From: Head of dispensing, regional pharmacy group
To: Design office
Subject: Tablet pouch packer for our pharmacies

We pack daily medicines for care homes, and we want our own machine for it: a packer that counts tablets and seals each patient's dose in a printed pouch. We will take 150 a year, run them ourselves and pay for every repair. We are aiming at about €90,000 a machine.

Each must hold 405 medicines in canisters of their own, up to 100 kg of tablets in all. It also needs three universal feeders for tablets that have no canister, and a 24-cell tray for doses filled by hand. It should make at least 50 pouches a minute, each 75 x 70 mm. We stay with our present supplies: film 140 mm wide, 300 m on a 76 mm core (roll 151 mm across), and ribbon 50 mm wide on a 25.4 mm core.

The machine comes in through a doorway 1,000 mm wide and 2,100 mm high, and stands on a space 1,000 mm wide and 1,050 mm deep. Filled, it may weigh 800 kg. The rooms are dry, at 15 to 30 °C, with tablet dust. Supply is single-phase 230 V through an ordinary IEC C14 lead, at no more than 750 W.

Pharmacy staff refill all day, so they should reach every canister without tools. They must not be able to tip the machine with whatever they can open at once, nor reach hot or cutting parts while these run. Finished pouches should come out at the front with everything shut.

Our technicians should put right a fault at any one medicine within half an hour, without disturbing the rest.

## Design

**What 405 medicines and one doorway demand**

100 kg over 405 canisters is about 0.25 kg each. The worst cases are a full store section pulled out by hand, a dose with many different tablets, and 50 pouches a minute, or 1.2 s each.

**1. Three pull-out racks above, packer below**

A canister takes 70 mm of width and 156 mm of height.
- One flat wall 1,000 mm wide has 14 columns, so it needs 29 tiers, or 4.5 m.
- A turning drum 900 mm across has 40 columns, so it needs 11 tiers, or 1.7 m. On top of about 950 mm of hopper and packer it misses the doorway.
- Three racks, 252 mm wide at 255 mm pitch, each hold 2 x 10 x 6 canisters on their sides and 3 x 5 in front. That is 135 each and 405 in all.

**2. A drive at every canister**

A single drive that travels from canister to canister would save motors. But five tablets a pouch at 50 pouches is 250 tablets a minute, and at one move a second it gives 60. So each base has its own 2 W gear motor, light barrier and board. Geared to 12 rpm, the motor would give 0.3 N m but need 1.25 s for two equal tablets, and a pouch has 1.2 s. At 36 rpm it gives 0.1 N m and drops five in 1.04 s. Tablets resting on the rotor need about 0.01 N m (0.25 kg x 9.81 x 0.3 x 0.015 m); the rest is for breaking a jam.

The price aim decides the parts: one base, body, rotor and lid serve all 405 places. That makes 60,750 of each a year, which pays for moulds. The two top tiers have more height, so 138 collars enlarge the same body there.

**3. Racks that cannot tip the cabinet**

A full rack weighs about 121 kg (88 + 33, estimated). It hangs on ball slides rated 200 kg a pair and travels 700 mm.
- With the front wheels swung to the rear they stand 169 mm behind the front. The empty machine holds 600 x 9.81 x 0.292 = 1,720 N m about them, with its centre taken at the frame's mid-depth.
- One full rack takes away 121 x 9.81 x 0.7 = 830 N m, and the drawn-out packer 21 x 9.81 x 0.38 = 78 N m. About 810 N m remains; open doors, feeders and tray still have to be taken off.
- A second rack would leave no safe margin. Each rack therefore has a solenoid latch, locked without current, and the controller frees one at a time.

The frame is welded S355 tube, 50 x 25 x 4; the 4 mm wall takes M4 threads directly. With the middle rack out, the front top rail carries about 1,600 N there and 600 N from each neighbour. That gives roughly 110 MPa at its bolt holes, against a yield of 355 MPa; fatigue has to be worked out.

**4. One polished hopper under every drop**

Side canisters drop into a 40 mm shaft inside each rack, and front ones into a duct. All end in one hopper of 1 mm 304 with a 70 x 70 mm outlet. No wall is flatter than 45°. The rear wall runs in by 446 mm, so at 45° it needs at least as much height. This sets the store's lowest level.

**5. Feeders and tray at the front**

- Each feeder turns a 110 mm disc through a 3:1 belt, with 0.5 N m available. One way it feeds tablets in single file past a counter. Reversed, it sweeps leftovers into a cup.
- 24 flaps would need 24 actuators. Instead two sheets with stepped edges draw back under the tray, 7.5 mm a step, and open the cells one after another.
- The tray travels 118 mm, which brings the last row's rear edge, at 116 mm, out of the front. Its motor gives 15 N.

**6. The strip runs at 45°**

Film folds over a plough into an open pocket. On a vertical run the opening faces sideways and tablets can fall out; on a level run they don't move up to the last seal. At 45° they rest in the corner between fold and seal.

Two heated 48 mm rollers seal and pull the film in one motion, two pouches a turn. Jaws would need a second drive for the film. At 30 rpm the rollers reach 60 pouches a minute. The gear motor's 1.3 N m becomes 2.4 N m through 32:17 teeth. Film pull and bush friction take under 0.5 N m, and perforating takes an unmeasured share.

A conveyor rises at about 31° to a slot in the left base door. The slot is tilted 45° like the strip.

**7. The packer comes out as one unit**

An 8 mm aluminium plate carries film, printer, sealer and cutter, and slides out 380 mm for threading and repair. Base doors and racks have coded switches. They and the stop button drop all motors and heaters.

**Making**

- Cabinet, doors and brackets: DC01 sheet, laser cut and bent; corners are left open for the brake.
- Hopper, ducts and chutes: 304 sheet, laser cut and bent; the hopper is welded outside. The racks' front walls are 304 too and stay bare, as tablets can brush their rear faces and would wear paint off.
- Canisters, bases, feeder bowls and cups: injection moulded, with draft and even walls.
- Tray, final hopper, shutter and the packer's guides: PA12 powder printing. At 150 a year their shapes don't repay moulds.
- Pins, axles, drums and hubs: turned.
- Knobs, pulls, bow handles and small housings: 6061, machined.
- Bought: motors, slides, castors (350 kg each), print head, heaters, panel computer, power supply and safety parts.

**Cables**

The main loom rises between two racks, and each rack has a rolling loop under the roof. A four-core bus links the bases of a row. The packer has its own board, so one loom and a heater cable, with the earth among its cores, follow it out.

**Assembly and service**

1. Weld the frame; fit castors, side panels and the electrical plate.
2. Lower the hopper in, then fit the tray, fascia and feeders.
3. Build the packer on its plate and slide it in; hang the base doors.
4. Fill the racks with bases and canisters, and slide them in.
5. Fit roof, backs and glazed doors.

To change a drive, take out its canister and the one below, undo two screws under the shelf, lift the base out and unplug it from the row's bus.

**Check against the brief**

- 405 canisters, three feeders, 24 cells: met.
- 50 pouches a minute: missed for six or more equal tablets from one canister, as six take 1.25 s; they need over 37.5 rpm, at less torque, or may such doses run slower? To be tested for the rest. The rollers allow 60. Trials must show that the canister motors' 0.1 N m still breaks a jam, and that the 0.16 s left after five tablets keep one dose's fall apart from the next.
- Film, ribbon and pouch size: met; hubs for 76 and 25.4 mm cores, pouches 48π / 2 = 75.4 by 140 / 2 = 70 mm.
- Doorway and floor space: met with everything shut; 876 x 939 x 2,029 mm over handles, stop button, inlet and screw heads. The side doors need at least another 400 mm free on either side.
- 800 kg filled: met on estimate, 600 + 100 kg; to be weighed.
- 230 V, C14: met. 750 W: not shown; 300 W of heaters + 350 W / 0.88 is about 700 W, but 0.88 is assumed. Data sheets must settle it and the heaters' tolerance.
- 15 to 30 °C, tablet dust: not shown; the heat inside has to be worked out, and how air slots and light barriers are kept clean.
- Tipping: at most about 930 N on the front of a drawn rack uses up the margin; to be tested.
- Every canister without tools: missed for 78 on the given floor space. At 700 mm travel the last two columns don't clear the cabinet, nor does the third last in the lowest tier. Given room, the side doors reach 52 of them, but the 26 on the outer racks' inner faces need the upper back panel off. Slow-moving medicines belong there. Six thumb screws free the 10 kg panel by hand, but the floor space leaves only 111 mm behind the machine; can the pharmacies leave room there and for the side doors?
- Hot and cutting parts: missed at the 36 mm exit slot, where ISO 13857 asks for 850 mm and the rollers lie about 400 mm behind. Switches fitted; stopping and cooling times to be tested. A fixed guard must enclose rollers and knife, also while they cool; its openings for the strip have to be worked out, and whether new film taped to the old runs through, as threading the rollers would need the guard off.
- Pouches out with everything shut: missed for a single 75 mm pouch, which tips off the belt; to be tested for strips. The strip crosses about 70 mm from belt to slot and must push through a slit rubber curtain. Soft driven rollers in that gap must carry pouches through; they let go before the tail is out, so it remains to be seen whether a single pouch drops clear of the curtain.
- Fault at one medicine put right in half an hour: missed for 18 drives, in the last three columns of the lowest tier, whose screws stay over the cabinet even with the rack out; to be tested for the rest. There the bases need screws from above, reached with the canister out; the shared base must be reworked for them. Without disturbing the rest: missed, as a drawn rack's switch stops all packing. May packing wait meanwhile, or must each rack get its own cut-off?
- €90,000: not costed; parts, moulds and labour must be priced. Shared canister parts, the two-sheet tray release and printed low-volume parts serve it.

Weak spots:
- Where two 45° hopper walls meet, the valley runs at only 35°; if tablets stop there in trials, the walls must be steeper.
- The 95 °C heater cut-outs sit on cheeks behind insulating washers; their setting must be proved on the first machine.
- The conveyor stands on one bent bracket and gives several millimetres under a hand; a second foot must hold its upper half.

The model that follows doesn't have the guard, the exit rollers, the conveyor's second foot or the base screws from above yet. All four hold up its release.

design.py (build123d, millimetres) builds the pieces and their assembly, and ends with product, the parts list, where each made piece names the folder of its shop programs. Its other words: bodies: what moves as one, the first standing still; joins: how the copies of a body hold; joints: a tree, each at 0 in the pose drawn; stops: copies that meet at the end of a range; couples: gears, screws, belts and cables; springs: their two ends; cables: drawn only; order: each copy with the way it comes from, and how far; show: about six seconds of the product at work; yearly: how many are made in a year; spec: the ratings, loads, sizes and flows of such a product; drives: what moves each axis; tools: tool points with their payload. Part 1 of 5:

FILE: design.py
"""Robot a pharmacy tablet pouch packer with 405 canisters, three universal feeders and a 24-cell tray."""

import math

from build123d import *


# Sheet and screws. Every bend has an inside radius of one thickness.
SHEET = 1.5
PLATE = 2
STAINLESS = 1  # chutes that tablets touch
CLEAR = {2.9: 3.2, 3.5: 3.9, 4.2: 4.6, 3: 3.4, 4: 4.5, 5: 5.5, 6: 6.6, 8: 9}
PILOT = {2.9: 2.3, 3.5: 2.8, 4.2: 3.3}
CLINCH = {3: 4.2, 4: 5.4}  # holes for self-clinching nuts

# Frame: welded tube 50 x 25 x 4
HALF = 410
TUBE_W, TUBE_H, TUBE_WALL = 50, 25, 4
INNER = HALF - TUBE_H  # the posts' inner faces
POST_X = HALF - TUBE_H / 2
FRONT_POST = (25, 75)
REAR_POST = (847, 897)
FRONT_Y, REAR_Y = sum(FRONT_POST) / 2, sum(REAR_POST) / 2
MID_Y = (FRONT_Y + REAR_Y) / 2
TOP = 2015
SKIRT_Z = 85
FLOOR_Z = (105, 113)
SIDE_RAIL_X = (383, 408)
BOTTOM_RAIL_Z = (FLOOR_Z[1], FLOOR_Z[1] + TUBE_H)
SILL_Z = (547.5, 572.5)
WAIST_Z = (923.5, 948.5)
TOP_RAIL_Z = (TOP - TUBE_H, TOP)
SIDE_RAILS_Z = (138, 547.5)  # middles of the two lower side rails
SIDE_TOP = 920
FEEDER_RAIL_Y = 175
ROOF_Z = TOP + SHEET
CASTOR_X, CASTOR_Y = 345, (125, 795)
CASTOR_WHEEL, CASTOR_TRAIL, CASTOR_HOLES = 80, 44, (60, 80)
SIDE_SCREW_Z = (200, 490, 610, 835)
BACK_SPLIT = 950
BACK_SCREW_Z = ((190, 550, 910), (990, 1480, 1970))
INLET_AT, FAN_AT = (300, 210), (200, 420)  # x, z on the back
FAN, FAN_HOLES = 120, 105
EARTH_X, BACK_EARTH_AT = 372, (INLET_AT[0], INLET_AT[1] + 42)  # earth studs on the bottom rail and base doors, and on the back

# Doors
DOOR_DEEP, DOOR_W, DOOR_GAP = 18, 408, 1.5
PIVOT_IN, PIVOT_DEEP = 12, 10  # a pivot from its door's edge and from its face
BASE_DOOR_Z = (62, 540)
FRONT_DOOR_Z = (1110, TOP)
SIDE_DOOR_Z, SIDE_DOOR_W = (SIDE_TOP + 1, TOP), 382
SIDE_PIVOT_X, SIDE_PIVOT_Y = HALF - PIVOT_DEEP, (90, 832)
DOOR_BORDER, WINDOW_R = 30, 12
PANE, PANE_LAP = 3, 6
HANDLE, HANDLE_IN = (152, 28, 14), 15  # length, rise, width; from the door's free edge
PULL = (60, 15, 8)
KNOB_IN, KNOB_Z = 45, 508
LUG = 4
LUG_Z = (BASE_DOOR_Z[0] - 1 - LUG, BASE_DOOR_Z[1] + DOOR_GAP)
POST_FOOT, POST_BEVEL = LUG_Z[0] - 2, 30  # a front post's foot rises to the rear, clear of the swivelling wheel
HINGE_BLOCK = 10
GROOVED, PINS = 6.04, {"Short pin": 12, "Hinge pin": 20, "Long pin": 60}  # grooved pins 6 over their ridges, once driven; lengths
FRONT_SWING, SIDE_SWING = 200, 114  # until a door meets its post
HINGE_SCREWS = ((358, 38), (372, 60))
PIVOT_PLATE_SCREWS = (352, 372)
CATCH_L, CATCH_IN, CATCH_Z = FRONT_POST[0] - SHEET, 60, 2003
DOOR_SWITCH_X = 110
SWITCH_MAGNET = (24, 12, 2.5)  # on each base door and rack, facing its reed switch
SLOT_AT, SLOT, SLOPE = (-191, 443), (122, 36), 45  # the strip's exit; the sealer has the same slope

# Fascia and control band
FASCIA_Z = (546, 950)
FASCIA_SCREWS = [(x, 34) for x in (-350, -210, 120, 350)]
STOP_AT = (247, 629)
BAND_Z, GRIP_TOP = (954, 1106), 981
BAND_POST_Z = (951, FRONT_DOOR_Z[0] - 1)
BAND_POST_SCREW_Z = (985, 1070)
BUTTON_X, LAMP_X, BUTTON_Z = 65, 91, 968
GRIP_SCREWS = [(x, 975) for x in (-44, 44)]
BRACKET_HALF, BRACKET_Z = (53, 95, 115), (955, 983, 1045)  # at the grip, at the wall, flanges; foot, top at the grip, top at the wall
BAND_SCREW_X = (-110, 110)
KEY_AT, SLIP_AT, SLIP = (-87, 1044), (-3, 1044), (75, 86)
SCREEN_TILT, SCREEN, SCREEN_GLASS = 9, (190, 108), (150, 84)
HOOD_SCREWS = [(x, z) for x in (-108, 108) for z in (1000, 1050)]
SCREEN_SCREWS = [(x, y) for x in (-86, 86) for y in (-28, 28)]

# Racks: three, each with 3 x 5 canisters in front and 10 x 6 on either side
RACK_PITCH, RACK_W, RACK_TRAVEL = 255, 252, 700
RACK_X = (-RACK_PITCH, 0, RACK_PITCH)
PITCH = 70
SEAT_Z = (992, 1148, 1304, 1460, 1616, 1790)  # where the canisters stand
SIDE_COLUMNS, FIRST_COLUMN = 10, 203
COLUMN_Y = [FIRST_COLUMN + PITCH * k for k in range(SIDE_COLUMNS)]
ROW_Y = (COLUMN_Y[0] + COLUMN_Y[-1]) / 2
FRONT_COLUMNS = (-PITCH, 0, PITCH)
SHAFT_W, DIVIDER_T, DIVIDER_WALL = 40, 15, 2  # the drop shaft between the side banks
SPINE_X = SHAFT_W / 2 + PLATE
DIVIDER_Y = [COLUMN_Y[0] + PITCH * (k - 0.5) for k in range(0, SIDE_COLUMNS + 1, 2)]
DIVIDER_Z = (966, 1945)
SPINE_Y, SPINE_Z = (DIVIDER_Y[0] - DIVIDER_T / 2, 894), (953, 1985)
NOSE_Y, NOSE_Z = FRONT_POST[0] + 3, 1949
FRONT_WALL_Y, FRONT_WALL_HALF, STILE_Y = 132, 125, 65
DUCT_HALF, DUCT_TOP = 90, 1930
DUCT_SCREW_Z = (1075, 1400, 1720, 1900)
FRONT_SHELF_SCREW_X = 1.5 * PITCH
KEEL = (42, 967)  # notch that passes over the guide block: width, top
GUIDE, GUIDE_SCREW_X = (39, 22, 10), 10
REAR_GUIDE_Y = REAR_POST[1] - TUBE_H / 2
RACK_SWITCH_X = 34
LOCK_X, LOCK, LOCK_SCREW_X = -SPINE_X - 2, (56, 17, 24), (-10, -46)  # a solenoid lock beside each rack lets one out at a time
LOCK_CABLE_X = [x + LOCK_X - LOCK[0] - 14 for x in RACK_X]  # where the locks' cables pass down through the rear rail
BOLT, BOLT_Z, BOLT_TRAVEL = 8, 16, 8
SLIDE_WEB = 5.2
RACK_SLIDE = (850, 28, 26)  # length, height, thickness
RACK_SLIDE_Y, RACK_SLIDE_Z, SLIDE_SLOT = 43, 1965, 6.5
HANGER, HANGER_BOLT_X = 3, 38
SMALL_SLIDE = (175, 27, 12.7)
PACKER_SLIDE = (470, 45, 12.7)

# Canister and base, about the rotor's axis, z = 0 on the seat
AXIS_TO_WALL = 38
DRAFT = 0.6
BODY, BODY_Y, BODY_H, BODY_WALL = (65, 94), -15.5, 104.5, 2
BOWL_R, BOWL_H, FUNNEL = 30, 20, 36  # the funnel leans so many degrees from upright
GRIP_W = 36
COLLARS = {4: 20, 5: 44}  # tier: height of its extension collar
ROTOR_R, VANES, VANE_H, STEM_R, JOURNAL_H = 19, 8, 10, 8, 5
BLADE_Z, BLADE = 13, (22, 1.5)
DRIVE_GEAR = (5.5, 4, 6)  # tip radius, root radius, teeth
BASE, BASE_Y, BASE_H, BASE_WALL = (68.6, 99.2), -13.9, 36, 1.8
SHELF_Z = -36.2
SHELF_SCREW_Z = -20
MOTOR_Y, MOTOR_SCREWS = -11, ((-24, -11), (24, -11))
MOTOR_PINS = ((-1.27, -27), (1.27, -27))
BOARD_Z, BOARD_T = -13.6, 1.6
BASE_BOARD = ((-28, -54), (-25, -57), (25, -57), (28, -54), (28, 28), (25, 31), (12, 31), (12, -2), (7, -7), (-7, -7), (-12, -2), (-12, 31), (-25, 31), (-28, 28))
GEAR_HOLE = 13
CHUTE_W, CHUTE_WINDOW, BEAM_Y = 18, (20, -27.5, -4), 24.5
BUS_AT = (-48, -22)  # y, z of the row's cable
LOOM_AT, RISER_X = (884, 1925), 112  # y, z where the loom crosses the spine; the front riser
LOOM_X = RACK_PITCH / 2  # the main loom rises between two racks
LOOP_Y = 400  # the fixed end of a rack's rolling loop
LIP = (9, 20)  # height of a side shelf's and a front shelf's lip

# Main hopper: the middle of its walls
HOPPER_T, HOPPER_TOP, HOPPER_FOOT = 1, 948, 470
OUTLET_X, FILM_Y, OUTLET = -70, 385, 70
HOPPER_HALF = SIDE_RAIL_X[0] - HOPPER_T / 2
HOPPER_WALL_Y = 250
HOPPER_LEFT = ((OUTLET_X - OUTLET / 2, HOPPER_FOOT), (-HOPPER_HALF, HOPPER_FOOT + HOPPER_HALF + OUTLET_X - OUTLET / 2), (-HOPPER_HALF, HOPPER_TOP))
HOPPER_RIGHT = ((OUTLET_X + OUTLET / 2, HOPPER_FOOT), (HOPPER_HALF, HOPPER_FOOT + HOPPER_HALF - OUTLET_X - OUTLET / 2), (HOPPER_HALF, HOPPER_TOP))
HOPPER_FRONT = ((FILM_Y - OUTLET / 2, HOPPER_FOOT), (HOPPER_WALL_Y, 570), (HOPPER_WALL_Y, 828), (130, HOPPER_TOP))
HOPPER_REAR = ((FILM_Y + OUTLET / 2, HOPPER_FOOT), (866, HOPPER_TOP))
HOPPER_SCREWS = [(MID_Y + y, 906) for y in (-200, 0, 200)]

# Universal feeders, about the middle of each front
FEEDER_PITCH, FEEDER_W = 143, 141
FEEDER_X = [-139.5 + FEEDER_PITCH * k for k in (-1, 0, 1)]
FEEDER_Z, DRAWER_Z = (560, 818), (820, 870)
FEEDER_HALF, FEEDER_REAR, FEEDER_TRAVEL = 66, 200, 120
FEEDER_FLOOR = SILL_Z[1] + SMALL_SLIDE[2]
DISPLAY_AT, DISPLAY = (20, 756), (68, 40)
WINDOW_AT, WINDOW = (24, 643), (72, 102)
LOW_PULL_Z, HIGH_PULL_Z = 571, 843
DECK_Z = 728
DECK_SCREWS = [(y, DECK_Z - 11) for y in (45, 175)]
DISC_Y, DISC_D, DISC_Z = 105, 110, 770
PULLEYS, BELT_SPAN, BELT_Z = (60, 20), 58.5, 742  # GT2 teeth, between the shafts, middle of the belt
FLANGE_SCREWS = [(19 * math.cos(math.radians(a)), 19 * math.sin(math.radians(a))) for a in (30, 150, 270)]
BOWL_LEGS = ((-46, 60), (-46, 150), (46, 150))
RETURN_AT = (42, 42)
SPOUT_AT, SPOUT, SPOUT_SLOPE = (164.5, 767), (30, 122, 24), 40  # y, z of its start; width, length, height
SPOUT_SCREW, SPOUT_WINDOW = (179, 776), (685, 742)
TROUGH_HALF, TROUGH_LIP = 26, (112, 815)  # y, z of the lip, which stays over the bowl with the drawer out
ROD_Y, ROD_Z, DRAWER_TRAVEL = (60, 100), 863, 55
CUP_AT, CUP = (26, 45), (64, 70, 88)

# Manual tray, about the middle of its front
TRAY_X, TRAY_FRONT, TRAY_Z = 226.5, 281, (830, 864)
TRAY_HALF, TRAY_REAR, TRAY_TOP, TRAY_DECK, TRAY_TRAVEL = 125, 185, 856, 844, 118
TRAY_SLIDE_Y, TRAY_SLIDE_Z = 8, 849
CELL_PITCH, CELL_ROWS, CELL_SLOT = (21.5, 30), 3, 11
CELL_X = [43.75 + CELL_PITCH[0] * k for k in range(4)]
CELL_Y = [42 + CELL_PITCH[1] * k for k in range(CELL_ROWS)]
RELEASE_Z, RELEASE_TRAVEL = 833, 96
RELEASE_STEP = CELL_PITCH[1] / len(CELL_X)
PINION = (2, 12, 8)  # module, teeth, width
PINION_R = PINION[0] * PINION[1] / 2
RELEASE_PINION, TRAY_PINION = (14.5, 136), (103, FRONT_Y)
BRIDGE_HALF, BRIDGE_TOP, BRIDGE_Z = TRAY_HALF + SMALL_SLIDE[2], WAIST_Z[0] - 40, 806
BRIDGE_POSTS = [(x, y) for x in (-110, 55) for y in (38, 62)]
TRAY_CHUTE_SCREWS = [(y, 812) for y in (80, 115)]
TRAY_CHUTE_FOOT = (112, 641)  # x, z of its lowest corner at the hopper

# Motors
NEMA, NEMA_HOLES, NEMA_PILOT, NEMA_SHAFT = 42.3, 31, 22, 24  # NEMA 17 flange
NEMA_SCREWS = [(a * NEMA_HOLES / 2, b * NEMA_HOLES / 2) for a in (-1, 1) for b in (-1, 1)]
GEARHEAD_SCREWS = [(a * 9.9, b * 9.9) for a in (-1, 1) for b in (-1, 1)]
CAN_OFFSET, CAN_EARS = 8, 21
CAN_SCREWS = [(CAN_OFFSET, y) for y in (-CAN_EARS, CAN_EARS)]

# Packer
PACKER_X, PACKER_Y, PACKER_FLOOR, PACKER_TRAVEL = (-345, 255), (90, 560), 141, 380
PACKER_SLIDE_Z = 172
PACKER_FOOT_SCREWS = [(22, y) for y in (-220, -90, 90, 220)]
CHASSIS_Y, CHASSIS_T, CHASSIS_TOP = 470, 8, 515
CHASSIS_REAR = CHASSIS_Y + CHASSIS_T
CHASSIS_NOTCH = ((-165, CHASSIS_TOP), (-112, 462), (-28, 462), (25, CHASSIS_TOP))
CHASSIS_FOOT_X, CHASSIS_SIDE_Z = (-300, -45, 210), (210, 245)
COVER_SCREWS = ((-320, CHASSIS_TOP), (-190, CHASSIS_TOP), (50, CHASSIS_TOP), (230, CHASSIS_TOP))
FILM_W, FILM_D, FILM_CORE = 140, 151, 76.2  # 300 m of film
CORE_GRIP = 0.2  # a cardboard core is so much smaller than its hub
SPINDLE_AT = (-235, 232)
FILM_SENSOR_AT = (SPINDLE_AT[0], SPINDLE_AT[1] + 50)
GUIDE_AT = ((-322, 490), (-250, 466), (-138, 445))
PLATEN_AT, SUPPLY_AT, TAKE_UP_AT = (-190, 468), (-268, 395), (-195, 365)
DANCER_AT, DANCER_TRAVEL = (-312, 335), 30
DANCER_TAIL = 88  # the slider reaches so far below its roller, so that it doesn't cock
DANCER_SCREWS = [(DANCER_AT[0], z) for z in (DANCER_AT[1] - DANCER_TAIL - 15, 412)]
PIN_D, PIN_L = 10, 156
RIBBON_W, RIBBON_CORE, RIBBON_Y = 50, 25.4, 452
HEAD_Z = PLATEN_AT[1] - 9.7  # 0.3 into the platen
HEAD_TRAVEL, SHOULDER = 2, (4, 16)  # the sprung head slides on two shoulder screws, and is pushed down to thread the film
HEAD_BACK = HEAD_Z - 5
HEAD_SCREW_Y, HEAD_BAR_Z = (405, 449), (HEAD_BACK - HEAD_TRAVEL - 12, HEAD_BACK - HEAD_TRAVEL)
HEAD_BAR_SCREWS = [(PLATEN_AT[0] + x, sum(HEAD_BAR_Z) / 2) for x in (-8, 8)]
PLOUGH, PLOUGH_SCREWS = ((-127, 430), (-100, 305)), (12, 32)
FINAL_SCREWS = [(OUTLET_X + x, 445) for x in (-28, 28)]
SHUTTER_AT, SHUTTER_SWING, SHUTTER_Y = (OUTLET_X - 11, 398), 55, FILM_Y + 21

# Sealer: x along the strip, z across it, from the rollers' nip
NIP_X = -30
NIP_Z = SLOT_AT[0] + SLOT_AT[1] - NIP_X  # on the line of the exit slot
REACH = CHASSIS_Y - FILM_Y
ROLLER_D, ROLLER_HALF, JOURNAL, HEATER_D = 48, 36, 16, 10  # two pouches of 75 a turn
HEATER_FLOAT, HEATER_TAB = 0.75, 14  # a heater follows its roller's bore; a screw's tip in its tab keeps it from turning
CHEEK, HEAT_BREAK = 10, 4  # insulating washers keep the chassis from cooling the cheeks and their cut-outs
CHEEK_Z = ROLLER_HALF + 2
HOLDER_Z, GEAR_Z, MOTOR_PLATE_Z = -61, 49, 68
CHEEK_SCREW_X = (-14, 14)
SEAL_GEAR, SEAL_PINION, SEAL_MODULE = 32, 17, 1.5
SEAL_MOTOR_Y = ROLLER_D / 2 + SEAL_MODULE * (SEAL_GEAR + SEAL_PINION) / 2
CUT_OUT_Y = 58
CUT_OUT_SCREWS = [(x, CUT_OUT_Y) for x in (-12, 12)]
GUARD_Z, GUARD_SCREWS = 155, [(x, 168) for x in (-16, 16)]
CUTTER_X, CUTTER_Z, CUTTER_OPEN, KNIFE = 50, 70, 30, 2
CUTTER_SCREW_Z, KNIFE_SCREWS = (-30, 70), [(24, z) for z in (-28, 28)]
HUB_SCREW = 8
FOAM_AT, FOAM_D = (95, -32), 60
TURN_SCREWS = [(x, 0) for x in (83, 112)]

# Conveyor: x toward the exit, from its driven roller
CONVEYOR_ANGLE, CONVEYOR_L, CONVEYOR_HALF, CONVEYOR_PLATE = 43, 410, 42, 3
DRUM_D, BELT_W = 24, 70
FOAM_Y = -42.5
TIE_X = (90, 190)
AXLE_D = 8
BEARING_SEAT = 22.05  # takes the motor's pilot on one side and a bonded 608 on the other

# Electrics: the plate lies on the right side rails; a runs forward from its rear edge, b up
PANEL_Y, PANEL_Z = (110, 600), (116, 545)
PANEL_SCREW_Y, PANEL_SCREW_Z = (131, 561), -12
SUPPLY_UNIT_AT, SUPPLY_SCREWS = (135, 240), [(a, b) for a in (-75, 75) for b in (-25, 25)]
RELAY_AT, RELAY_SCREWS = ((320, 240), (400, 240)), ((0, -23.8), (0, 23.8))
DIN_AT, DIN_L, DIN_SCREW = (370, 430), 220, 102
DIN_PARTS = {"Terminal block": -68, "Contactor": -14, "Safety relay": 24, "Bus hub": 43.5, "Breaker": 70}
DRIVE_BOARD, DRIVE_BOARD_AT, PACKER_BOARD_AT = (170, 100), (135, 430), (150, 420)
DRIVE_BOARD_HOLES = [(a, b) for a in (-80, 0, 80) for b in (-45, 45)]
MOTOR_PLUGS, HEAD_PLUG = [(60 - 24 * k, 36) for k in range(6)], (23.5, -41)
SENSOR_PLUGS, OUTPUT_PLUGS = [(13 * k - 65.5, -41) for k in range(3)], [(9.5 * k - 28, -41) for k in range(3)]
FEED_PLUGS = ((78, 24), (78, -28), (56, -41))  # drives, logic, bus
BOARD_POST = 12

X, Y, Z = Vector(1, 0, 0), Vector(0, 1, 0), Vector(0, 0, 1)
ADD, CUT, KEEP = Mode.ADD, Mode.SUBTRACT, Mode.INTERSECT
HERE = Location()


# Features. Each acts on the part that is being built.

def spot(axis, u, v, w):
    """The point at w along an axis; (u, v) is (y, z) across x, (x, z) across y and (x, y) across z."""
    return Vector({"x": (w, u, v), "y": (u, w, v), "z": (u, v, w)}[axis])


def spots(axis, points, w):
    return [spot(axis, u, v, w) for u, v in points]


def about(half, middle=0):
    return middle - half, middle + half


def shifted(points, at):
    return [(u + at[0], v + at[1]) for u, v in points]


def polar(r, degrees):
    return r * math.cos(math.radians(degrees)), r * math.sin(math.radians(degrees))


def rectangle(us, vs, r=0):
    return [(us[0], vs[0], r), (us[1], vs[0], r), (us[1], vs[1], r), (us[0], vs[1], r)]


def centred(at, size, r=0, grow=0):
    return rectangle(about(size[0] / 2 + grow, at[0]), about(size[1] / 2 + grow, at[1]), r)


def chamfered(at, size, c, grow=0):
    w, l = size[0] / 2 + grow, size[1] / 2 + grow
    return shifted([(w, l - c), (w - c, l), (c - w, l), (-w, l - c), (-w, c - l), (c - w, -l), (w - c, -l), (w, c - l)], at)


def regular(sides, r):
    """A polygon round a circle, with a flat toward +x."""
    return [polar(r / math.cos(math.pi / sides), 360 * (k + 0.5) / sides) for k in range(sides)]


def outline(axis, corners, w=0):
    """A face through corners (u, v) or (u, v, radius)."""
    points, ends = [spot(axis, c[0], c[1], w) for c in corners], []
    for k, p in enumerate(points):
        r = corners[k][2] if len(corners[k]) > 2 else 0
        a, b = (points[k - 1] - p).normalized(), (points[(k + 1) % len(points)] - p).normalized()
        half = math.acos(max(-1, min(1, a.dot(b)))) / 2
        ends.append((p + a * (r / math.tan(half)), p + (a + b).normalized() * (r / math.sin(half) - r), p + b * (r / math.tan(half))) if r else (p, None, p))
    edges = []
    for (start, middle, end), following in zip(ends, ends[1:] + ends[:1]):
        if middle is not None:
            edges.append(Edge.make_three_point_arc(start, middle, end))
        if (following[0] - end).length > 1e-6:
            edges.append(Edge.make_line(end, following[0]))
    return Face(Wire(edges))


def prism(axis, corners, span, mode=ADD):
    """An outline extruded along an axis."""
    add(Solid.extrude(outline(axis, corners, span[0]), spot(axis, 0, 0, span[1] - span[0])), mode=mode)


def block(xs, ys, zs, mode=ADD):
    prism("z", rectangle(xs, ys), zs, mode)


def pegs(axis, d, points, span, mode=ADD):
    """Cylinders along an axis."""
    low, high = sorted(span)
    add([Solid.make_cylinder(d / 2, high - low, Plane(p, z_dir=spot(axis, 0, 0, 1))) for p in spots(axis, points, low)], mode=mode)


def holes(axis, d, points, span):
    pegs(axis, d, points, span, CUT)


def turned(profile, at=(0, 0), mode=ADD):
    """A profile (r, z) revolved about an upright axis."""
    add(Pos(*at) * Solid.revolve(outline("y", profile), 360, Axis.Z), mode=mode)


def drafted(corners, wide, narrow, mode=ADD, draft=DRAFT):
    """An outline that tapers from height wide to height narrow; its corners are rounded after the draft."""
    points = [c[:2] for c in corners]
    face = outline("z", points if outline("z", points).normal_at().Z > 0 else points[::-1])
    solid = Solid.extrude_taper(face, Z * abs(narrow - wide), draft)
    if rounded := [c for c in corners if any(c[2:])]:
        upright = [edge for edge in solid.edges() if abs(edge.tangent_at().Z) > 0.9]
        solid = solid.fillet(rounded[0][2], [min(upright, key=lambda edge: (edge.center() - Vector(c[:2])).length) for c in rounded])
    add(Pos(0, 0, wide) * (solid if narrow > wide else solid.mirror(Plane.XY)), mode=mode)


def folded(axis, path, t, span, mode=ADD):
    """Sheet of thickness t, bent along the path of its middle."""
    points, sides = [Vector(*p) for p in path], ([], [])
    ways = [(b - a).normalized() for a, b in zip(points, points[1:])]
    for k, p in enumerate(points):
        before, after = ways[max(k - 1, 0)], ways[min(k, len(ways) - 1)]
        left = Z.cross(before + after) / (1 + before.dot(after))
        turn = before.cross(after).Z
        for side, sign in zip(sides, (1, -1)):
            q = p + left * (sign * t / 2)
            side.append((q.X, q.Y, 0 if abs(turn) < 1e-9 else t if turn * sign > 0 else 2 * t))
    prism(axis, sides[0] + sides[1][::-1], span, mode)


def facets(faces, t):
    """Sheet through flat faces of its middle; each has two corners in common with the next, and is bent there."""
    faces, bends = [[Vector(p) for p in face] for face in faces], []
    plates = [Face(Wire.make_polygon(face)) for face in faces]
    for k, pair in enumerate(zip(faces, faces[1:])):
        a, b = (p for p in pair[1] if p in pair[0])
        way = (b - a).normalized()
        into = [((c := plates[n].center() - a) - way * c.dot(way)).normalized() for n in (k, k + 1)]
        half = math.radians(into[0].get_angle(into[1])) / 2
        back, ends = 1.5 * t / math.tan(half), []
        for n, inward in zip((k, k + 1), into):
            plates[n] = plates[n].split(Plane(a + inward * back, z_dir=inward))
            ends.append(sorted((Vector(v) - a).dot(way) for v in plates[n].vertices() if abs((Vector(v) - a).dot(inward) - back) < 1e-4))
        span, centre = (max(e[0] for e in ends), min(e[-1] for e in ends)), a + (into[0] + into[1]).normalized() * (1.5 * t / math.sin(half))
        out = (a + into[0] * back - centre).normalized()
        section = Face(Wire.make_polygon([centre + out * (r * t) + way * span[n] for r, n in ((1, 0), (2, 0), (2, 1), (1, 1))]))
        bends.append(Solid.revolve(section, 180 - math.degrees(2 * half), Axis(centre, into[1].cross(into[0]))))
    add([Solid.extrude(Pos(plate.normal_at() * (-t / 2)) * plate, plate.normal_at() * t) for plate in plates] + bends)


def pan(xs, zs, flanges, t=SHEET):
    """A panel with its face on y = 0 and flanges toward +y: (edge, depth) or (edge, depth, span along the edge)."""
    bent = {f[0] for f in flanges}
    flat_x = (xs[0] + 2 * t * ("left" in bent), xs[1] - 2 * t * ("right" in bent))
    flat_z = (zs[0] + 2 * t * ("bottom" in bent), zs[1] - 2 * t * ("top" in bent))
    block(flat_x, (0, t), flat_z)
    for edge, depth, *span in flanges:
        upright = edge in ("left", "right")
        at, inward = {"left": (xs[0], 1), "right": (xs[1], -1), "bottom": (zs[0], 1), "top": (zs[1], -1)}[edge]
        along = flat_z if upright else flat_x
        path = [(at + inward * 4 * t, t / 2), (at + inward * t / 2, t / 2), (at + inward * t / 2, depth)]
        folded("z" if upright else "x", path if upright else [p[::-1] for p in path], t, span[0] if span else (along[0] + 1, along[1] - 1))


def tube(axis, us, vs, span, wall=TUBE_WALL):
    prism(axis, rectangle(us, vs, wall), span)
    prism(axis, rectangle((us[0] + wall, us[1] - wall), (vs[0] + wall, vs[1] - wall)), span, CUT)


def star(tip, root, teeth):
    return [polar((tip, root)[k % 2], 180 * k / teeth) for k in range(2 * teeth)]


def teeth(module, count, span, backlash):
    """Involute teeth of 20 degrees about z, the first on +x."""
    pitch = module * count / 2
    base, tip, root = pitch * math.cos(math.radians(20)), pitch + module, pitch - 1.25 * module
    involute = lambda r: math.tan(math.acos(base / r)) - math.acos(base / r)
    half = lambda r: math.degrees((math.pi * module / 2 - backlash) / (2 * pitch) + involute(pitch) - involute(max(r, base)))
    radii, edges = [max(base, root) + (tip - max(base, root)) * k / 4 for k in range(5)], []
    for k in range(count):
        at = lambda r, a: Vector(*polar(r, 360 * k / count + a), span[0])
        for side in (-1, 1):
            edges.append(Edge.make_spline([at(r, side * half(r)) for r in radii]))
            if root < base:
                edges.append(Edge.make_line(at(root, side * half(root)), at(base, side * half(base))))
        edges.append(Edge.make_three_point_arc(at(tip, -half(tip)), at(tip, 0), at(tip, half(tip))))
        edges.append(Edge.make_three_point_arc(at(root, half(root)), at(root, 180 / count), at(root, 360 / count - half(root))))
    add(Solid.extrude(Face(Wire.combine(edges, 1e-5)[0]), Z * (span[1] - span[0])))


def rack_teeth(line, gap, ys):
    """Corners (x, y) of a toothed edge that faces -x, with its pitch line at x = line and a gap at y = gap."""
    module, slope, corners = PINION[0], math.tan(math.radians(20)), []
    pitch, add_, ded = math.pi * module, 0.7 * module, 1.25 * module
    for k in range(math.ceil((ys[0] - gap) / pitch + 0.5), math.floor((ys[1] - gap) / pitch - 0.5) + 1):
        y, half = gap + k * pitch, pitch / 4 + 0.1
        corners += [(line - add_, y - half - add_ * slope), (line + ded, y - half + ded * slope), (line + ded, y + half - ded * slope), (line - add_, y + half + add_ * slope)]
    return [(line - add_, ys[0]), *corners, (line - add_, ys[1])]


def flat_shaft(d, span, flat, mode=ADD):
    """A shaft, or its bore, with a flat 0.5 deep on the +x side over the span flat."""
    shaft = Solid.make_cylinder(d / 2, span[1] - span[0], Plane((0, 0, span[0])))
    add(shaft - Solid.make_box(d, d, flat[1] - flat[0], Plane((d / 2 - 0.5, -d / 2, flat[0]))), mode=mode)


def slide_holes(size, moving):
    """Where the M4 screws stand along a ball slide."""
    if size == SMALL_SLIDE:
        return (size[0] - 55, size[0] - 13) if moving else (25, size[0] - 25)
    return 25, size[0] / 2, size[0] - 25


O = [(0, 0)]
ACROSS = (-INNER, INNER)
ALONG = (FRONT_POST[1], REAR_POST[0])


# Frame and cabinet

def make_front_post():
    with BuildPart() as post:
        tube("z", about(TUBE_H / 2), FRONT_POST, (POST_FOOT, TOP))
        heel = POST_FOOT + TUBE_W * math.tan(math.radians(POST_BEVEL))
        prism("x", [(FRONT_POST[0], POST_FOOT), (FRONT_POST[1], POST_FOOT), (FRONT_POST[1], heel)], about(TUBE_H / 2), CUT)
        holes("y", CLEAR[5], [(0, z) for z in BAND_POST_SCREW_Z], (FRONT_POST[0], FRONT_Y))
        holes("y", 10, [(0, z) for z in BAND_POST_SCREW_Z], (FRONT_Y, FRONT_POST[1]))  # for the screws' heads
        holes("y", 4, [(0, z) for z in SIDE_SCREW_Z], (FRONT_Y, FRONT_POST[1]))
    return post.part


def make_rear_post():
    with BuildPart() as post:
        tube("z", about(TUBE_H / 2), REAR_POST, (SKIRT_Z, TOP))
        holes("y", 4, [(0, z) for z in SIDE_SCREW_Z], (REAR_POST[0], REAR_Y))
        holes("y", 4, [(0, z) for zs in BACK_SCREW_Z for z in zs], (REAR_Y, REAR_POST[1]))
    return post.part


BASE_CATCHES = [(s * CATCH_IN, sum(BOTTOM_RAIL_Z) / 2) for s in (-1, 1)]
DOOR_SWITCHES = [(s * DOOR_SWITCH_X, sum(BOTTOM_RAIL_Z) / 2) for s in (-1, 1)]
FRONT_CATCHES = [(s * CATCH_IN, CATCH_Z) for s in (-1, 1)]
SIDE_CATCHES = [(MID_Y + s * CATCH_IN, CATCH_Z) for s in (-1, 1)]
GUIDE_SCREW_XS = [x + s * GUIDE_SCREW_X for x in RACK_X for s in (-1, 1)]
LOCK_SCREWS = [(x + LOCK_X + at, REAR_GUIDE_Y) for x in RACK_X for at in LOCK_SCREW_X]
HANGER_BOLT_XS = [x + s * HANGER_BOLT_X for x in RACK_X for s in (-1, 1)]
ROOF_SCREWS = [(s * x, y) for s in (-1, 1) for x, y in HINGE_SCREWS]
CASTOR_BOLTS = [(a * CASTOR_HOLES[0] / 2, b * CASTOR_HOLES[1] / 2) for a in (-1, 1) for b in (-1, 1)]
PACKER_RAILS = [Location((PACKER_X[0] - PACKER_SLIDE[2], sum(PACKER_Y) / 2, 0)), Location((PACKER_X[1] + PACKER_SLIDE[2], sum(PACKER_Y) / 2, 0), (0, 0, 180))]


def make_bottom_rail():
    with BuildPart() as rail:
        tube("x", FRONT_POST, BOTTOM_RAIL_Z, ACROSS)
        holes("y", 4, BASE_CATCHES + DOOR_SWITCHES, (FRONT_POST[0], FRONT_Y))
    return rail.part


def make_rear_rail():
    with BuildPart() as rail:
        tube("x", REAR_POST, BOTTOM_RAIL_Z, ACROSS)
    return rail.part


def slide_screw_holes(y):
    holes("z", CLEAR[4], [(x, y) for x in FEEDER_X], (SILL_Z[1] - 5, SILL_Z[1]))
    holes("z", 9, [(x, y) for x in FEEDER_X], (SILL_Z[0], SILL_Z[0] + 5))  # for the screws' heads


def hanger_bolt_holes(y):
    holes("z", CLEAR[6], [(x, y) for x in HANGER_BOLT_XS], (TOP_RAIL_Z[0], TOP_RAIL_Z[0] + 5))
    holes("z", 12, [(x, y) for x in HANGER_BOLT_XS], (TOP - 5, TOP))  # for the screws' heads


def make_sill_rail():
    with BuildPart() as rail:
        tube("x", FRONT_POST, SILL_Z, ACROSS)
        slide_screw_holes(FRONT_Y)
        holes("z", 4, FASCIA_SCREWS, (SILL_Z[0], SILL_Z[0] + 5))
    return rail.part


def make_feeder_rail():
    with BuildPart() as rail:
        tube("x", about(TUBE_W / 2, FEEDER_RAIL_Y), SILL_Z, about(SIDE_RAIL_X[0]))
        slide_screw_holes(FEEDER_RAIL_Y)
    return rail.part


def make_waist_rail():
    with BuildPart() as rail:
        tube("x", FRONT_POST, WAIST_Z, ACROSS)
        holes("z", 4, [(x, FRONT_Y) for x in GUIDE_SCREW_XS], (WAIST_Z[1] - 5, WAIST_Z[1]))
        holes("z", CLEAR[4], shifted(BRIDGE_POSTS, (TRAY_X, 0)), (WAIST_Z[0], WAIST_Z[0] + 5))
        holes("z", 9, shifted(BRIDGE_POSTS, (TRAY_X, 0)), (WAIST_Z[1] - 5, WAIST_Z[1]))  # for the screws' heads
    return rail.part


def make_rear_waist_rail():
    with BuildPart() as rail:
        tube("x", about(TUBE_H / 2, REAR_GUIDE_Y), (FASCIA_Z[1] - TUBE_W, FASCIA_Z[1]), ACROSS)
        holes("z", 4, [(x, REAR_GUIDE_Y) for x in GUIDE_SCREW_XS], (FASCIA_Z[1] - 5, FASCIA_Z[1]))
        holes("z", 14, [(x, REAR_GUIDE_Y) for x in (LOOM_X, *LOCK_CABLE_X)], (FASCIA_Z[1] - TUBE_W, FASCIA_Z[1]))
        holes("z", 4, [(x + RACK_SWITCH_X, REAR_GUIDE_Y) for x in RACK_X], (FASCIA_Z[1] - 5, FASCIA_Z[1]))
        holes("z", CLEAR[4], LOCK_SCREWS, (FASCIA_Z[1] - 5, FASCIA_Z[1]))
        holes("z", 9, LOCK_SCREWS, about(5, FASCIA_Z[1] - TUBE_W))  # for the screws' heads
    return rail.part


def make_top_rail():
    with BuildPart() as rail:
        tube("x", FRONT_POST, TOP_RAIL_Z, ACROSS)
        hanger_bolt_holes(FRONT_Y)
        holes("z", 4, ROOF_SCREWS, (TOP - 5, TOP))
        holes("y", 4, FRONT_CATCHES, (FRONT_POST[0], FRONT_Y))
    return rail.part


def make_rear_top_rail():
    with BuildPart() as rail:
        tube("x", REAR_POST, TOP_RAIL_Z, ACROSS)
        hanger_bolt_holes(REAR_Y)
    return rail.part


def make_side_rail():
    with BuildPart() as rail:
        tube("y", SIDE_RAIL_X, about(TUBE_W / 2), ALONG)
        holes("x", 4, [(y, PANEL_SCREW_Z) for y in PANEL_SCREW_Y], about(5, SIDE_RAIL_X[0]))
    return rail.part


def make_side_waist_rail():
    with BuildPart() as rail:
        tube("y", SIDE_RAIL_X, (SIDE_TOP - TUBE_W, SIDE_TOP), ALONG)
        holes("x", 4, HOPPER_SCREWS, about(5, SIDE_RAIL_X[0]))
        holes("z", 6, [(SIDE_PIVOT_X, y) for y in SIDE_PIVOT_Y], (SIDE_TOP - TUBE_W, SIDE_TOP))
    return rail.part


def make_side_top_rail():
    with BuildPart() as rail:
        tube("y", (INNER - TUBE_W, INNER), TOP_RAIL_Z, ALONG)
        holes("z", 4, [(x, y) for x in PIVOT_PLATE_SCREWS for y in SIDE_PIVOT_Y], (TOP - 5, TOP))
        holes("x", 4, SIDE_CATCHES, about(5, INNER))
    return rail.part


def make_floor():
    with BuildPart() as floor:
        block(about(SIDE_RAIL_X[1] - 3), (ALONG[0] + 1, ALONG[1] - 1), FLOOR_Z)
        block(about(INNER - 1), (FRONT_POST[0] + 3, REAR_POST[1] - 3), FLOOR_Z)
        holes("z", 8, [p for s in (-1, 1) for y in CASTOR_Y for p in shifted(CASTOR_BOLTS, (s * CASTOR_X, y))], FLOOR_Z)
        holes("z", 5, [tuple((rail * Pos(*p)).position)[:2] for rail in PACKER_RAILS for p in PACKER_FOOT_SCREWS], FLOOR_Z)
    return floor.part


def make_pivot_lug():
    with BuildPart() as lug:
        prism("z", [(-12, 2, 4), (12, 2, 4), (12, FRONT_POST[0]), (-12, FRONT_POST[0])], (0, LUG))
        holes("z", 6, [(0, PIVOT_DEEP)], (0, LUG))
    return lug.part


def make_band_post():
    with BuildPart() as post:
        block(about(TUBE_H / 2), (0, FRONT_POST[0]), BAND_POST_Z)
        holes("y", 5, [(0, z) for z in BAND_POST_SCREW_Z], (FRONT_POST[0] - 15, FRONT_POST[0]))
        top = BAND_POST_Z[1]
        turned([(0, top), (3, top), (3, top - 15.5), (0, top - 17.3)], (0, PIVOT_DEEP), CUT)
    return post.part


def make_side_panel():
    with BuildPart() as panel:
        spans = ((168, 518), (577, 866))  # between the side rails
        pan(about((ALONG[1] - ALONG[0]) / 2), (SKIRT_Z, SIDE_TOP), [(edge, 22, span) for edge in ("left", "right") for span in spans])
        holes("x", CLEAR[4], [(TUBE_H / 2, z) for z in SIDE_SCREW_Z], about(HALF))
    return panel.part


def make_roof():
    with BuildPart() as roof:
        block(about(HALF - DOOR_DEEP - 1), (FRONT_POST[0], REAR_POST[1]), (TOP, ROOF_Z))
        for ys in (FRONT_POST, REAR_POST):
            block(about(HALF), ys, (TOP, ROOF_Z))
        holes("z", CLEAR[4], ROOF_SCREWS + [(s * x, y) for s in (-1, 1) for x in PIVOT_PLATE_SCREWS for y in SIDE_PIVOT_Y], (TOP, ROOF_Z))
    return roof.part


BACK_Y = (REAR_POST[1], REAR_POST[1] + SHEET)
BACK_SCREWS = [[(s * POST_X, z) for s in (-1, 1) for z in zs] for zs in BACK_SCREW_Z]
FAN_SCREWS = [(a * FAN_HOLES / 2, b * FAN_HOLES / 2) for a in (-1, 1) for b in (-1, 1)]
INLET_SCREWS = ((-20, 0), (20, 0))


def make_lower_back():
    with BuildPart() as back:
        block(about(HALF), BACK_Y, (SKIRT_Z, BACK_SPLIT - 0.5))
        holes("y", CLEAR[4], BACK_SCREWS[0], BACK_Y)
        holes("y", CLEAR[4.2], shifted(FAN_SCREWS, FAN_AT), BACK_Y)
        for x, z in (FAN_AT, (-FAN_AT[0], INLET_AT[1] + 30)):  # the air's way out and in
            for k in range(-5, 6):
                prism("y", centred((x, z + 9 * k), (90, 5), 2.5), BACK_Y, CUT)
        prism("y", centred(INLET_AT, (28, 48), 2), BACK_Y, CUT)
        holes("y", PILOT[2.9], shifted(INLET_SCREWS, INLET_AT), BACK_Y)
    return back.part


def make_upper_back():
    with BuildPart() as back:
        block(about(HALF), BACK_Y, (BACK_SPLIT + 0.5, ROOF_Z))
        holes("y", CLEAR[4], BACK_SCREWS[1], BACK_Y)
    return back.part


def make_fascia():
    with BuildPart() as fascia:
        pan(about(HALF), FASCIA_Z, [("left", FRONT_POST[0] - 1), ("right", FRONT_POST[0] - 1), ("top", 70, about(INNER - 1)), ("bottom", 43, about(INNER - 1))])
        prism("y", rectangle((FEEDER_X[0] - FEEDER_PITCH / 2, FEEDER_X[-1] + FEEDER_PITCH / 2), (FEEDER_Z[0] - 1.5, DRAWER_Z[1] + 1.5), 1), (0, SHEET), CUT)
        prism("y", rectangle(about(TRAY_FRONT / 2 + 1.5, TRAY_X), (TRAY_Z[0] - 1.5, TRAY_Z[1] + 1.5), 1), (0, SHEET), CUT)
        holes("y", 22.3, [STOP_AT], (0, SHEET))  # IEC 60947 panel hole
        holes("z", CLEAR[4], [(x, FRONT_Y) for x in GUIDE_SCREW_XS], about(5, FASCIA_Z[1]))
        holes("z", CLEAR[4], FASCIA_SCREWS, about(5, FASCIA_Z[0]))
    return fascia.part


# Doors: the face on y = 0, the pivot on x = 0, the leaf toward -x, z from the middle of its height

def half_height(zs):
    return (zs[1] - zs[0]) / 2


def leaf(width, zs):
    pan((PIVOT_IN - width, PIVOT_IN), about(half_height(zs)), [(edge, DOOR_DEEP) for edge in ("left", "right", "top", "bottom")])
    holes("z", 8, [(0, PIVOT_DEEP)], about(half_height(zs)))


def window(width, zs, grow=0):
    return rectangle((PIVOT_IN - width + DOOR_BORDER - grow, PIVOT_IN - DOOR_BORDER + grow), about(half_height(zs) - DOOR_BORDER + grow), WINDOW_R + grow)


def bow_feet(size):
    return about(size[0] / 2 - 0.07 * size[0] - 1)


def handle_screws(width):
    return [(PIVOT_IN - width + HANDLE_IN, z) for z in bow_feet(HANDLE)]


def glazed_door(width, zs):
    with BuildPart() as door:
        leaf(width, zs)
        prism("y", window(width, zs), (0, SHEET), CUT)
        holes("y", CLEAR[4], handle_screws(width), (0, SHEET))
    return door.part


def pane(width, zs):
    with BuildPart() as glazing:
        prism("y", window(width, zs, PANE_LAP - 1), (SHEET, SHEET + PANE))
    return glazing.part


def make_front_door():
    return glazed_door(DOOR_W, FRONT_DOOR_Z)


def make_side_door():
    return glazed_door(SIDE_DOOR_W, SIDE_DOOR_Z)


def make_front_pane():
    return pane(DOOR_W, FRONT_DOOR_Z)


def make_side_pane():
    return pane(SIDE_DOOR_W, SIDE_DOOR_Z)


KNOB_AT = (KNOB_IN - POST_X, KNOB_Z - sum(BASE_DOOR_Z) / 2)
EXIT = Location((-POST_X - SLOT_AT[0], 0, sum(BASE_DOOR_Z) / 2 - SLOT_AT[1]), (0, -SLOPE, 0))  # the slot on the left door, which hangs upside down


def make_right_base_door():
    with BuildPart() as door:
        leaf(DOOR_W, BASE_DOOR_Z)
        holes("y", CLEAR[4], [KNOB_AT], (0, SHEET))
    return door.part


def make_left_base_door():
    with BuildPart() as door:
        leaf(DOOR_W, BASE_DOOR_Z)
        holes("y", CLEAR[4], [(KNOB_AT[0], -KNOB_AT[1])], (0, SHEET))
        with Locations(EXIT):
            prism("y", centred((0, 0), SLOT, 2), (0, SHEET), CUT)
    return door.part


def make_exit_bezel():
    with BuildPart() as bezel:
        prism("y", centred((0, 0), SLOT, 4, 8), (-PANE, 0))
        prism("y", centred((0, 0), SLOT, 2), (-PANE, 0), CUT)
    return bezel.part


def make_exit_curtain():
    with BuildPart() as curtain:
        prism("y", centred((0, 0), SLOT, 4, 8), (SHEET, SHEET + 1))
        prism("y", centred((0, 0), (SLOT[0] - 12, 1.6), 0.8), (SHEET, SHEET + 1), CUT)
    return curtain.part


def bow(size, thread):
    """A bow on two feet: its length along z, rising toward -y."""
    length, rise, width = size
    foot, heel = 0.14 * length + 2, 0.2 * rise + 4
    with BuildPart() as handle:
        with BuildSketch(Plane.YZ):
            with BuildLine():
                Polyline((0, length / 2 - foot), (0, length / 2), (-heel, length / 2))
                ThreePointArc((-heel, length / 2), (-rise, 0), (-heel, -length / 2))
                Polyline((-heel, -length / 2), (0, -length / 2), (0, foot - length / 2))
                ThreePointArc((0, foot - length / 2), (-0.72 * rise, 0), (0, length / 2 - foot))
            make_face()
        extrude(amount=width / 2, both=True)
        holes("y", thread, [(0, z) for z in bow_feet(size)], (0.5 - heel, 0))
    return handle.part


def make_bow_handle():
    return bow(HANDLE, 4)


def make_pull():
    return bow(PULL, 3)


def make_door_knob():
    with BuildPart() as knob:
        turned([(0, 0), (5, 0), (5, 5), (9, 9), (9, 15), (8, 16), (0, 16)])
        holes("z", 4, O, (0, 10))
    return knob.part


def make_hinge_block():
    with BuildPart() as hinge:
        prism("z", rectangle((HALF - 62, HALF), (0, 72), 4), about(HINGE_BLOCK / 2))
        holes("z", 6, [(POST_X, PIVOT_DEEP)], about(HINGE_BLOCK / 2))
        holes("z", CLEAR[4], HINGE_SCREWS, about(HINGE_BLOCK / 2))
    return hinge.part


def make_pivot_plate():
    with BuildPart() as plate:
        prism("z", rectangle((PIVOT_PLATE_SCREWS[0] - 10, HALF - 1), about(11), 4), (0, LUG))
        holes("z", 6, [(SIDE_PIVOT_X, 0)], (0, LUG))
        holes("z", CLEAR[4], [(x, 0) for x in PIVOT_PLATE_SCREWS], (0, LUG))
    return plate.part


# Main hopper: four walls, welded outside, polished inside; none is flatter than 45 degrees

def wall_at(path, z):
    """Where a hopper wall stands at a height."""
    (u0, z0), (u1, z1) = next((pair for pair in zip(path, path[1:]) if z <= pair[1][1]), path[-2:])
    return u0 + (u1 - u0) * (z - z0) / (z1 - z0)


def hopper_wall(axis, path, low, high, margin):
    """A wall along its path, cut square to the sheet, that ends margin beyond the walls low and high."""
    t, points = HOPPER_T, [Vector(*p) for p in path]
    ways = [(b - a).normalized() for a, b in zip(points, points[1:])]
    cuts = [0, *(1.5 * t * math.tan(math.radians(a.get_angle(b)) / 2) for a, b in zip(ways, ways[1:])), 0]
    ends = lambda z: (wall_at(low, z) - margin, wall_at(high, z) + margin)
    at = lambda p, w: spot(axis, p.X, p.Y, w)
    for k, way in enumerate(ways):
        start, end, side = points[k] + way * cuts[k], points[k + 1] - way * cuts[k + 1], Z.cross(way) * (t / 2)
        first = points[k].Y if k else start.Y
        rims = []
        for n, wall in enumerate((low, high)):
            knees = [start + way * ((z - start.Y) / way.Y) for _, z in wall[1:-1] if start.Y + 3 < z < end.Y - 3]
            rims.append([at(p - side, ends(z)[n]) for p, z in [(start, first), *((p, p.Y) for p in knees), (end, points[k + 1].Y)]])
        add(Solid.extrude(Face(Wire.make_polygon(rims[0] + rims[1][::-1])), at(side * 2, 0)))
        if k + 1 < len(ways):
            turn = math.copysign(1, way.cross(ways[k + 1]).Z)
            centre, span = end + side * (3 * turn), ends(points[k + 1].Y)
            section = Face(Wire.make_polygon([at(end + side * a, span[b]) for a, b in ((-1, 0), (1, 0), (1, 1), (-1, 1))]))
            add(Solid.revolve(section, way.get_angle(ways[k + 1]), Axis(at(centre, 0), at(way, 0).cross(at(ways[k + 1], 0)))))


def hopper_side(path):
    with BuildPart() as wall:
        hopper_wall("y", path, HOPPER_FRONT, HOPPER_REAR, 4)
        holes("x", CLEAR[4], HOPPER_SCREWS, about(HALF))
    return wall.part


def make_hopper_left():
    return hopper_side(HOPPER_LEFT)


def make_hopper_right():
    return hopper_side(HOPPER_RIGHT)


def make_hopper_front():
    with BuildPart() as wall:
        hopper_wall("x", HOPPER_FRONT, HOPPER_LEFT, HOPPER_RIGHT, -1.15)
        for x in FEEDER_X:
            prism("y", rectangle(about(SPOUT[0] / 2 + 3, x), SPOUT_WINDOW, 2), about(2, HOPPER_WALL_Y), CUT)
        x, z = TRAY_CHUTE_FOOT
        prism("y", [(TRAY_X - BRIDGE_HALF, z - 3, 2), (x - 2, z - 3, 2), (x + 68, z + 52, 2), (TRAY_X - BRIDGE_HALF, z + 52, 2)], about(2, HOPPER_WALL_Y), CUT)
    return wall.part


def make_hopper_rear():
    with BuildPart() as wall:
        hopper_wall("x", HOPPER_REAR, HOPPER_LEFT, HOPPER_RIGHT, -1.15)
    return wall.part


def make_electrical_plate():
    with BuildPart() as plate:
        prism("z", rectangle((0, PANEL_Y[1] - PANEL_Y[0]), PANEL_Z, 5), (-PLATE, 0))
        holes("z", CLEAR[4], PANEL_SCREWS + shifted(SUPPLY_SCREWS, SUPPLY_UNIT_AT), (-PLATE, 0))
        for d, points in PANEL_NUTS.items():
            holes("z", CLINCH[d], points, (-PLATE, 0))
    return plate.part


PANEL_SCREWS = [(PANEL_Y[1] - y, z + PANEL_SCREW_Z) for y in PANEL_SCREW_Y for z in SIDE_RAILS_Z]
DIN_SCREWS = [(DIN_AT[0] + s * DIN_SCREW, DIN_AT[1]) for s in (-1, 1)]
EARTH_AT = (290, 340)
PANEL_NUTS = {3: shifted(DRIVE_BOARD_HOLES, DRIVE_BOARD_AT), 4: [p for at in RELAY_AT for p in shifted(RELAY_SCREWS, at)] + DIN_SCREWS + [EARTH_AT]}


def make_drive_board():
    with BuildPart() as board:
        prism("z", centred((0, 0), DRIVE_BOARD, 3), (0, BOARD_T))
        holes("z", 3.2, DRIVE_BOARD_HOLES, (0, BOARD_T))
    return board.part


# Canister. Its hidden corners are chamfered

def body_rim(grow=0):
    """Round at the front, chamfered at the rear."""
    return centred((0, BODY_Y), BODY, 5 + grow, grow)[:2] + chamfered((0, BODY_Y), BODY, 2.9 + 0.6 * grow, grow)[:4]


def bowl(inset, mode=ADD):
    """The round bowl and the eight-sided funnel above it."""
    r, lean = BOWL_R - inset, math.radians(FUNNEL)
    turned([(0, inset), (r, inset), (r + 0.3, BOWL_H + 2), (0, BOWL_H + 2)], mode=mode)
    drafted(regular(8, BOWL_R + (BODY_H + 1 - BOWL_H) * math.tan(lean) - inset / math.cos(lean)), BODY_H + 1, BOWL_H - 4, mode, FUNNEL)


def body_room():
    with BuildPart() as room:
        bowl(BODY_WALL)
        drafted(chamfered((0, BODY_Y), BODY, 1.8, -BODY_WALL), BODY_H, 0, KEEP)
    return room.part


def make_canister_body():
    with BuildPart() as hollow:
        drafted(centred((0, -55), (GRIP_W - 4.6, 9.8)), 0, 70)
        bowl(0, CUT)
    with BuildPart() as body:
        bowl(0)
        drafted(chamfered((0, -60), (GRIP_W, 24), 1), 75, 0)  # the handle
        drafted(body_rim(), BODY_H, 0, KEEP)
        add(hollow.part, mode=CUT)
        add(body_room(), mode=CUT)
        drafted(regular(8, STEM_R + 1.7), 1, JOURNAL_H)  # the rotor's bearing
        holes("z", 2 * STEM_R + 0.4, O, (0, JOURNAL_H))
        prism("z", rectangle(about(7), (ROTOR_R - 1, 26.8)), (0, BODY_WALL), CUT)  # outlet
        block(about(BLADE[0] / 2), (20, BOWL_R + 2), (BLADE_Z, BLADE_Z + BLADE[1]), CUT)
    return body.part

def make_canister_rotor():
    top, socket, skirt = 23, 6.5, 1.8
    with BuildPart() as hollow:
        turned([(0, 0), (ROTOR_R - skirt, 0), (ROTOR_R - skirt - 0.2, top - 4), (0, top - 4)])
        drafted(regular(VANES, 50), 0, top - 2, KEEP, 66)
    with BuildPart() as rotor:
        turned([(0, BODY_WALL), (ROTOR_R, BODY_WALL), (ROTOR_R - 0.2, top), (0, top)])
        drafted(regular(VANES, 54.5), 0, top, KEEP, 66)  # the ridges of its top stir the tablets
        add(hollow.part, mode=CUT)
        drafted(regular(VANES, STEM_R + 0.3), top - 3.5, JOURNAL_H + 0.3)
        pegs("z", 2 * STEM_R, O, (0.3, JOURNAL_H + 0.3))
        drafted(regular(4, 1.5), top, top + 2)  # pip
        with PolarLocations(0, VANES):  # the pockets between the vanes take one tablet each
            drafted(rectangle((ROTOR_R - 1, BOWL_R - BODY_WALL - 0.4), about(1.2)), BODY_WALL, BODY_WALL + VANE_H)
        prism("z", star(DRIVE_GEAR[0] + 0.4, DRIVE_GEAR[1] + 0.45, DRIVE_GEAR[2]), (0, socket), CUT)
        drafted(regular(6, DRIVE_GEAR[1] - 0.2), socket, top - 3, CUT)
    return rotor.part


def make_separator():
    """Two barbed arms snap behind the bowl's wall."""
    side, tip, catch, root = BLADE[0] / 2 - 0.1, ROTOR_R + 0.8, 25.4, BOWL_R + 0.3
    half = [(side - 2.1, tip), (side - 2.1, root - 1), (side - 1.2, root - 1), (side - 1.2, tip), (side - 0.3, tip), (side + 0.55, catch), (side, catch), (side, root)]
    with BuildPart() as separator:
        prism("z", half + [(-x, y) for x, y in half[::-1]], (BLADE_Z + 0.1, BLADE_Z + BLADE[1] - 0.1))
        prism("y", centred((0, BLADE_Z + BLADE[1] / 2), (BLADE[0] + 4, 5.5)), (BOWL_R + 0.2, BOWL_R + 1.7))
    return separator.part


def make_canister_lid():
    with BuildPart() as lid:
        drafted(body_rim(1.7), -6, 1.5)
        drafted(chamfered((0, BODY_Y), BODY, 2.9, 0.25), -6, 0, CUT)
        drafted(centred((0, BODY_Y), (36, 46)), 0, -4)  # rim of the desiccant pocket
        drafted(centred((0, BODY_Y), (34, 44)), -4, 0, CUT)
    return lid.part


def collar_growth(height):
    return (height - 2) * math.tan(math.radians(DRAFT))


def collar(height):
    grow = collar_growth(height)
    with BuildPart() as ring:
        drafted(chamfered((0, BODY_Y), BODY, 3.9, 1.8), -5, 2)
        drafted(body_rim(grow), 2, height)
        drafted(chamfered((0, BODY_Y), BODY, 2.9, 0.25), -5, 0, CUT)
        drafted(chamfered((0, BODY_Y), BODY, 2.6, grow - 1.8), 0, height, CUT)
    return ring.part


def make_low_collar():
    return collar(COLLARS[4])


def make_high_collar():
    return collar(COLLARS[5])


# Canister base

def chute(grow):
    """The trough from the outlet to the drop shaft, at 45 degrees."""
    with BuildPart() as trough:
        drafted(rectangle(about(CHUTE_W / 2 + grow), (17 - grow, 45)), 0, -BASE_H)
        prism("x", [(10, 1), (10, -1.4 * grow), (45, -35 - 1.4 * grow), (45, 1)], about(20), KEEP)
    return trough.part


def base_room(inset):
    with BuildPart() as room:
        drafted(chamfered((0, BASE_Y), BASE, 4, -inset), -BASE_H, -inset)
        add(chute(inset), mode=CUT)
    return room.part


def beam_slots():
    for s in (-1, 1):
        drafted(centred((s * (CHUTE_W / 2 + 0.7), BEAM_Y), (3.8, 3.4)), 0, BOARD_Z + BOARD_T, CUT)


def bus_notch(mode):
    y, z = BUS_AT
    prism("x", [(y - 5, -BASE_H), (y + 5, -BASE_H), (y + 4, z + 5), (y - 4, z + 5)], about(PITCH), mode)


def make_canister_base():
    with BuildPart() as base:
        drafted(chamfered((0, BASE_Y), BASE, 5), -BASE_H, 0)
        add(base_room(BASE_WALL), mode=CUT)
        add(chute(0), mode=CUT)
        beam_slots()
        for at in MOTOR_SCREWS:
            drafted(centred(at, (5.8, 5.8)), -1, BOARD_Z + BOARD_T)
        holes("z", PILOT[2.9], MOTOR_SCREWS, (BOARD_Z, -3))
        for s in (-1, 1):
            drafted(rectangle(sorted((s * (GRIP_W / 2 - 0.3), s * 29)), (-60, -58.2)), 0, 6)  # lugs that guide the handle
        with PolarLocations(BOWL_R + 1.2, 4, 45):
            drafted(centred((0, 0), (1.8, 6)), 0, 3)  # ribs that centre the bowl
        prism("z", regular(8, GEAR_HOLE / 2), (-2, 0), CUT)
        bus_notch(CUT)
    return base.part


def make_base_board():
    with BuildPart() as board:
        prism("z", BASE_BOARD, (0, BOARD_T))
        holes("z", 3.2, MOTOR_SCREWS, (0, BOARD_T))
        holes("z", 1, MOTOR_PINS, (0, BOARD_T))
    return board.part


# Rack, about its own middle

SHELF_SCREWS = [(y, z + SHELF_SCREW_Z) for y in DIVIDER_Y for z in SEAT_Z]
NOSE_SCREWS = [(NOSE_Y + DIVIDER_T / 2, z) for z in (NOSE_Z + 9, SPINE_Z[1] - 9)]
VALANCE_SCREWS = [(x, (NOSE_Z + SPINE_Z[1]) / 2) for x in (-10, 10)]
FRONT_SHELF_SCREWS = [(s * FRONT_SHELF_SCREW_X, z + SHELF_SCREW_Z) for s in (-1, 1) for z in SEAT_Z[1:]]
HANGER_BOLTS = [(s * HANGER_BOLT_X, y) for s in (-1, 1) for y in (FRONT_Y, REAR_Y)]
DUCT_SCREWS = [(0, z) for z in DUCT_SCREW_Z]
BRACKET_SCREWS = [(s * FRONT_SHELF_SCREW_X, z) for s in (-1, 1) for z in (BRACKET_Z[0] + 10, BRACKET_Z[2] - 10)]


def chute_windows(axis, columns, tiers, span):
    width, low, high = CHUTE_WINDOW
    add([Solid.extrude(outline(axis, rectangle(about(width / 2, u), (z + low, z + high), 2), span[0]), spot(axis, 0, 0, span[1] - span[0])) for u in columns for z in tiers], mode=CUT)


def rack_slide_holes(moving, span):
    """The middle screw places the slide; the outer two stand in slots."""
    front, middle, rear = ((RACK_SLIDE_Y + y, RACK_SLIDE_Z) for y in slide_holes(RACK_SLIDE, moving))
    holes("x", CLEAR[4], [middle], span)
    for at in (front, rear):
        prism("x", centred(at, (SLIDE_SLOT, CLEAR[4]), CLEAR[4] / 2), span, CUT)
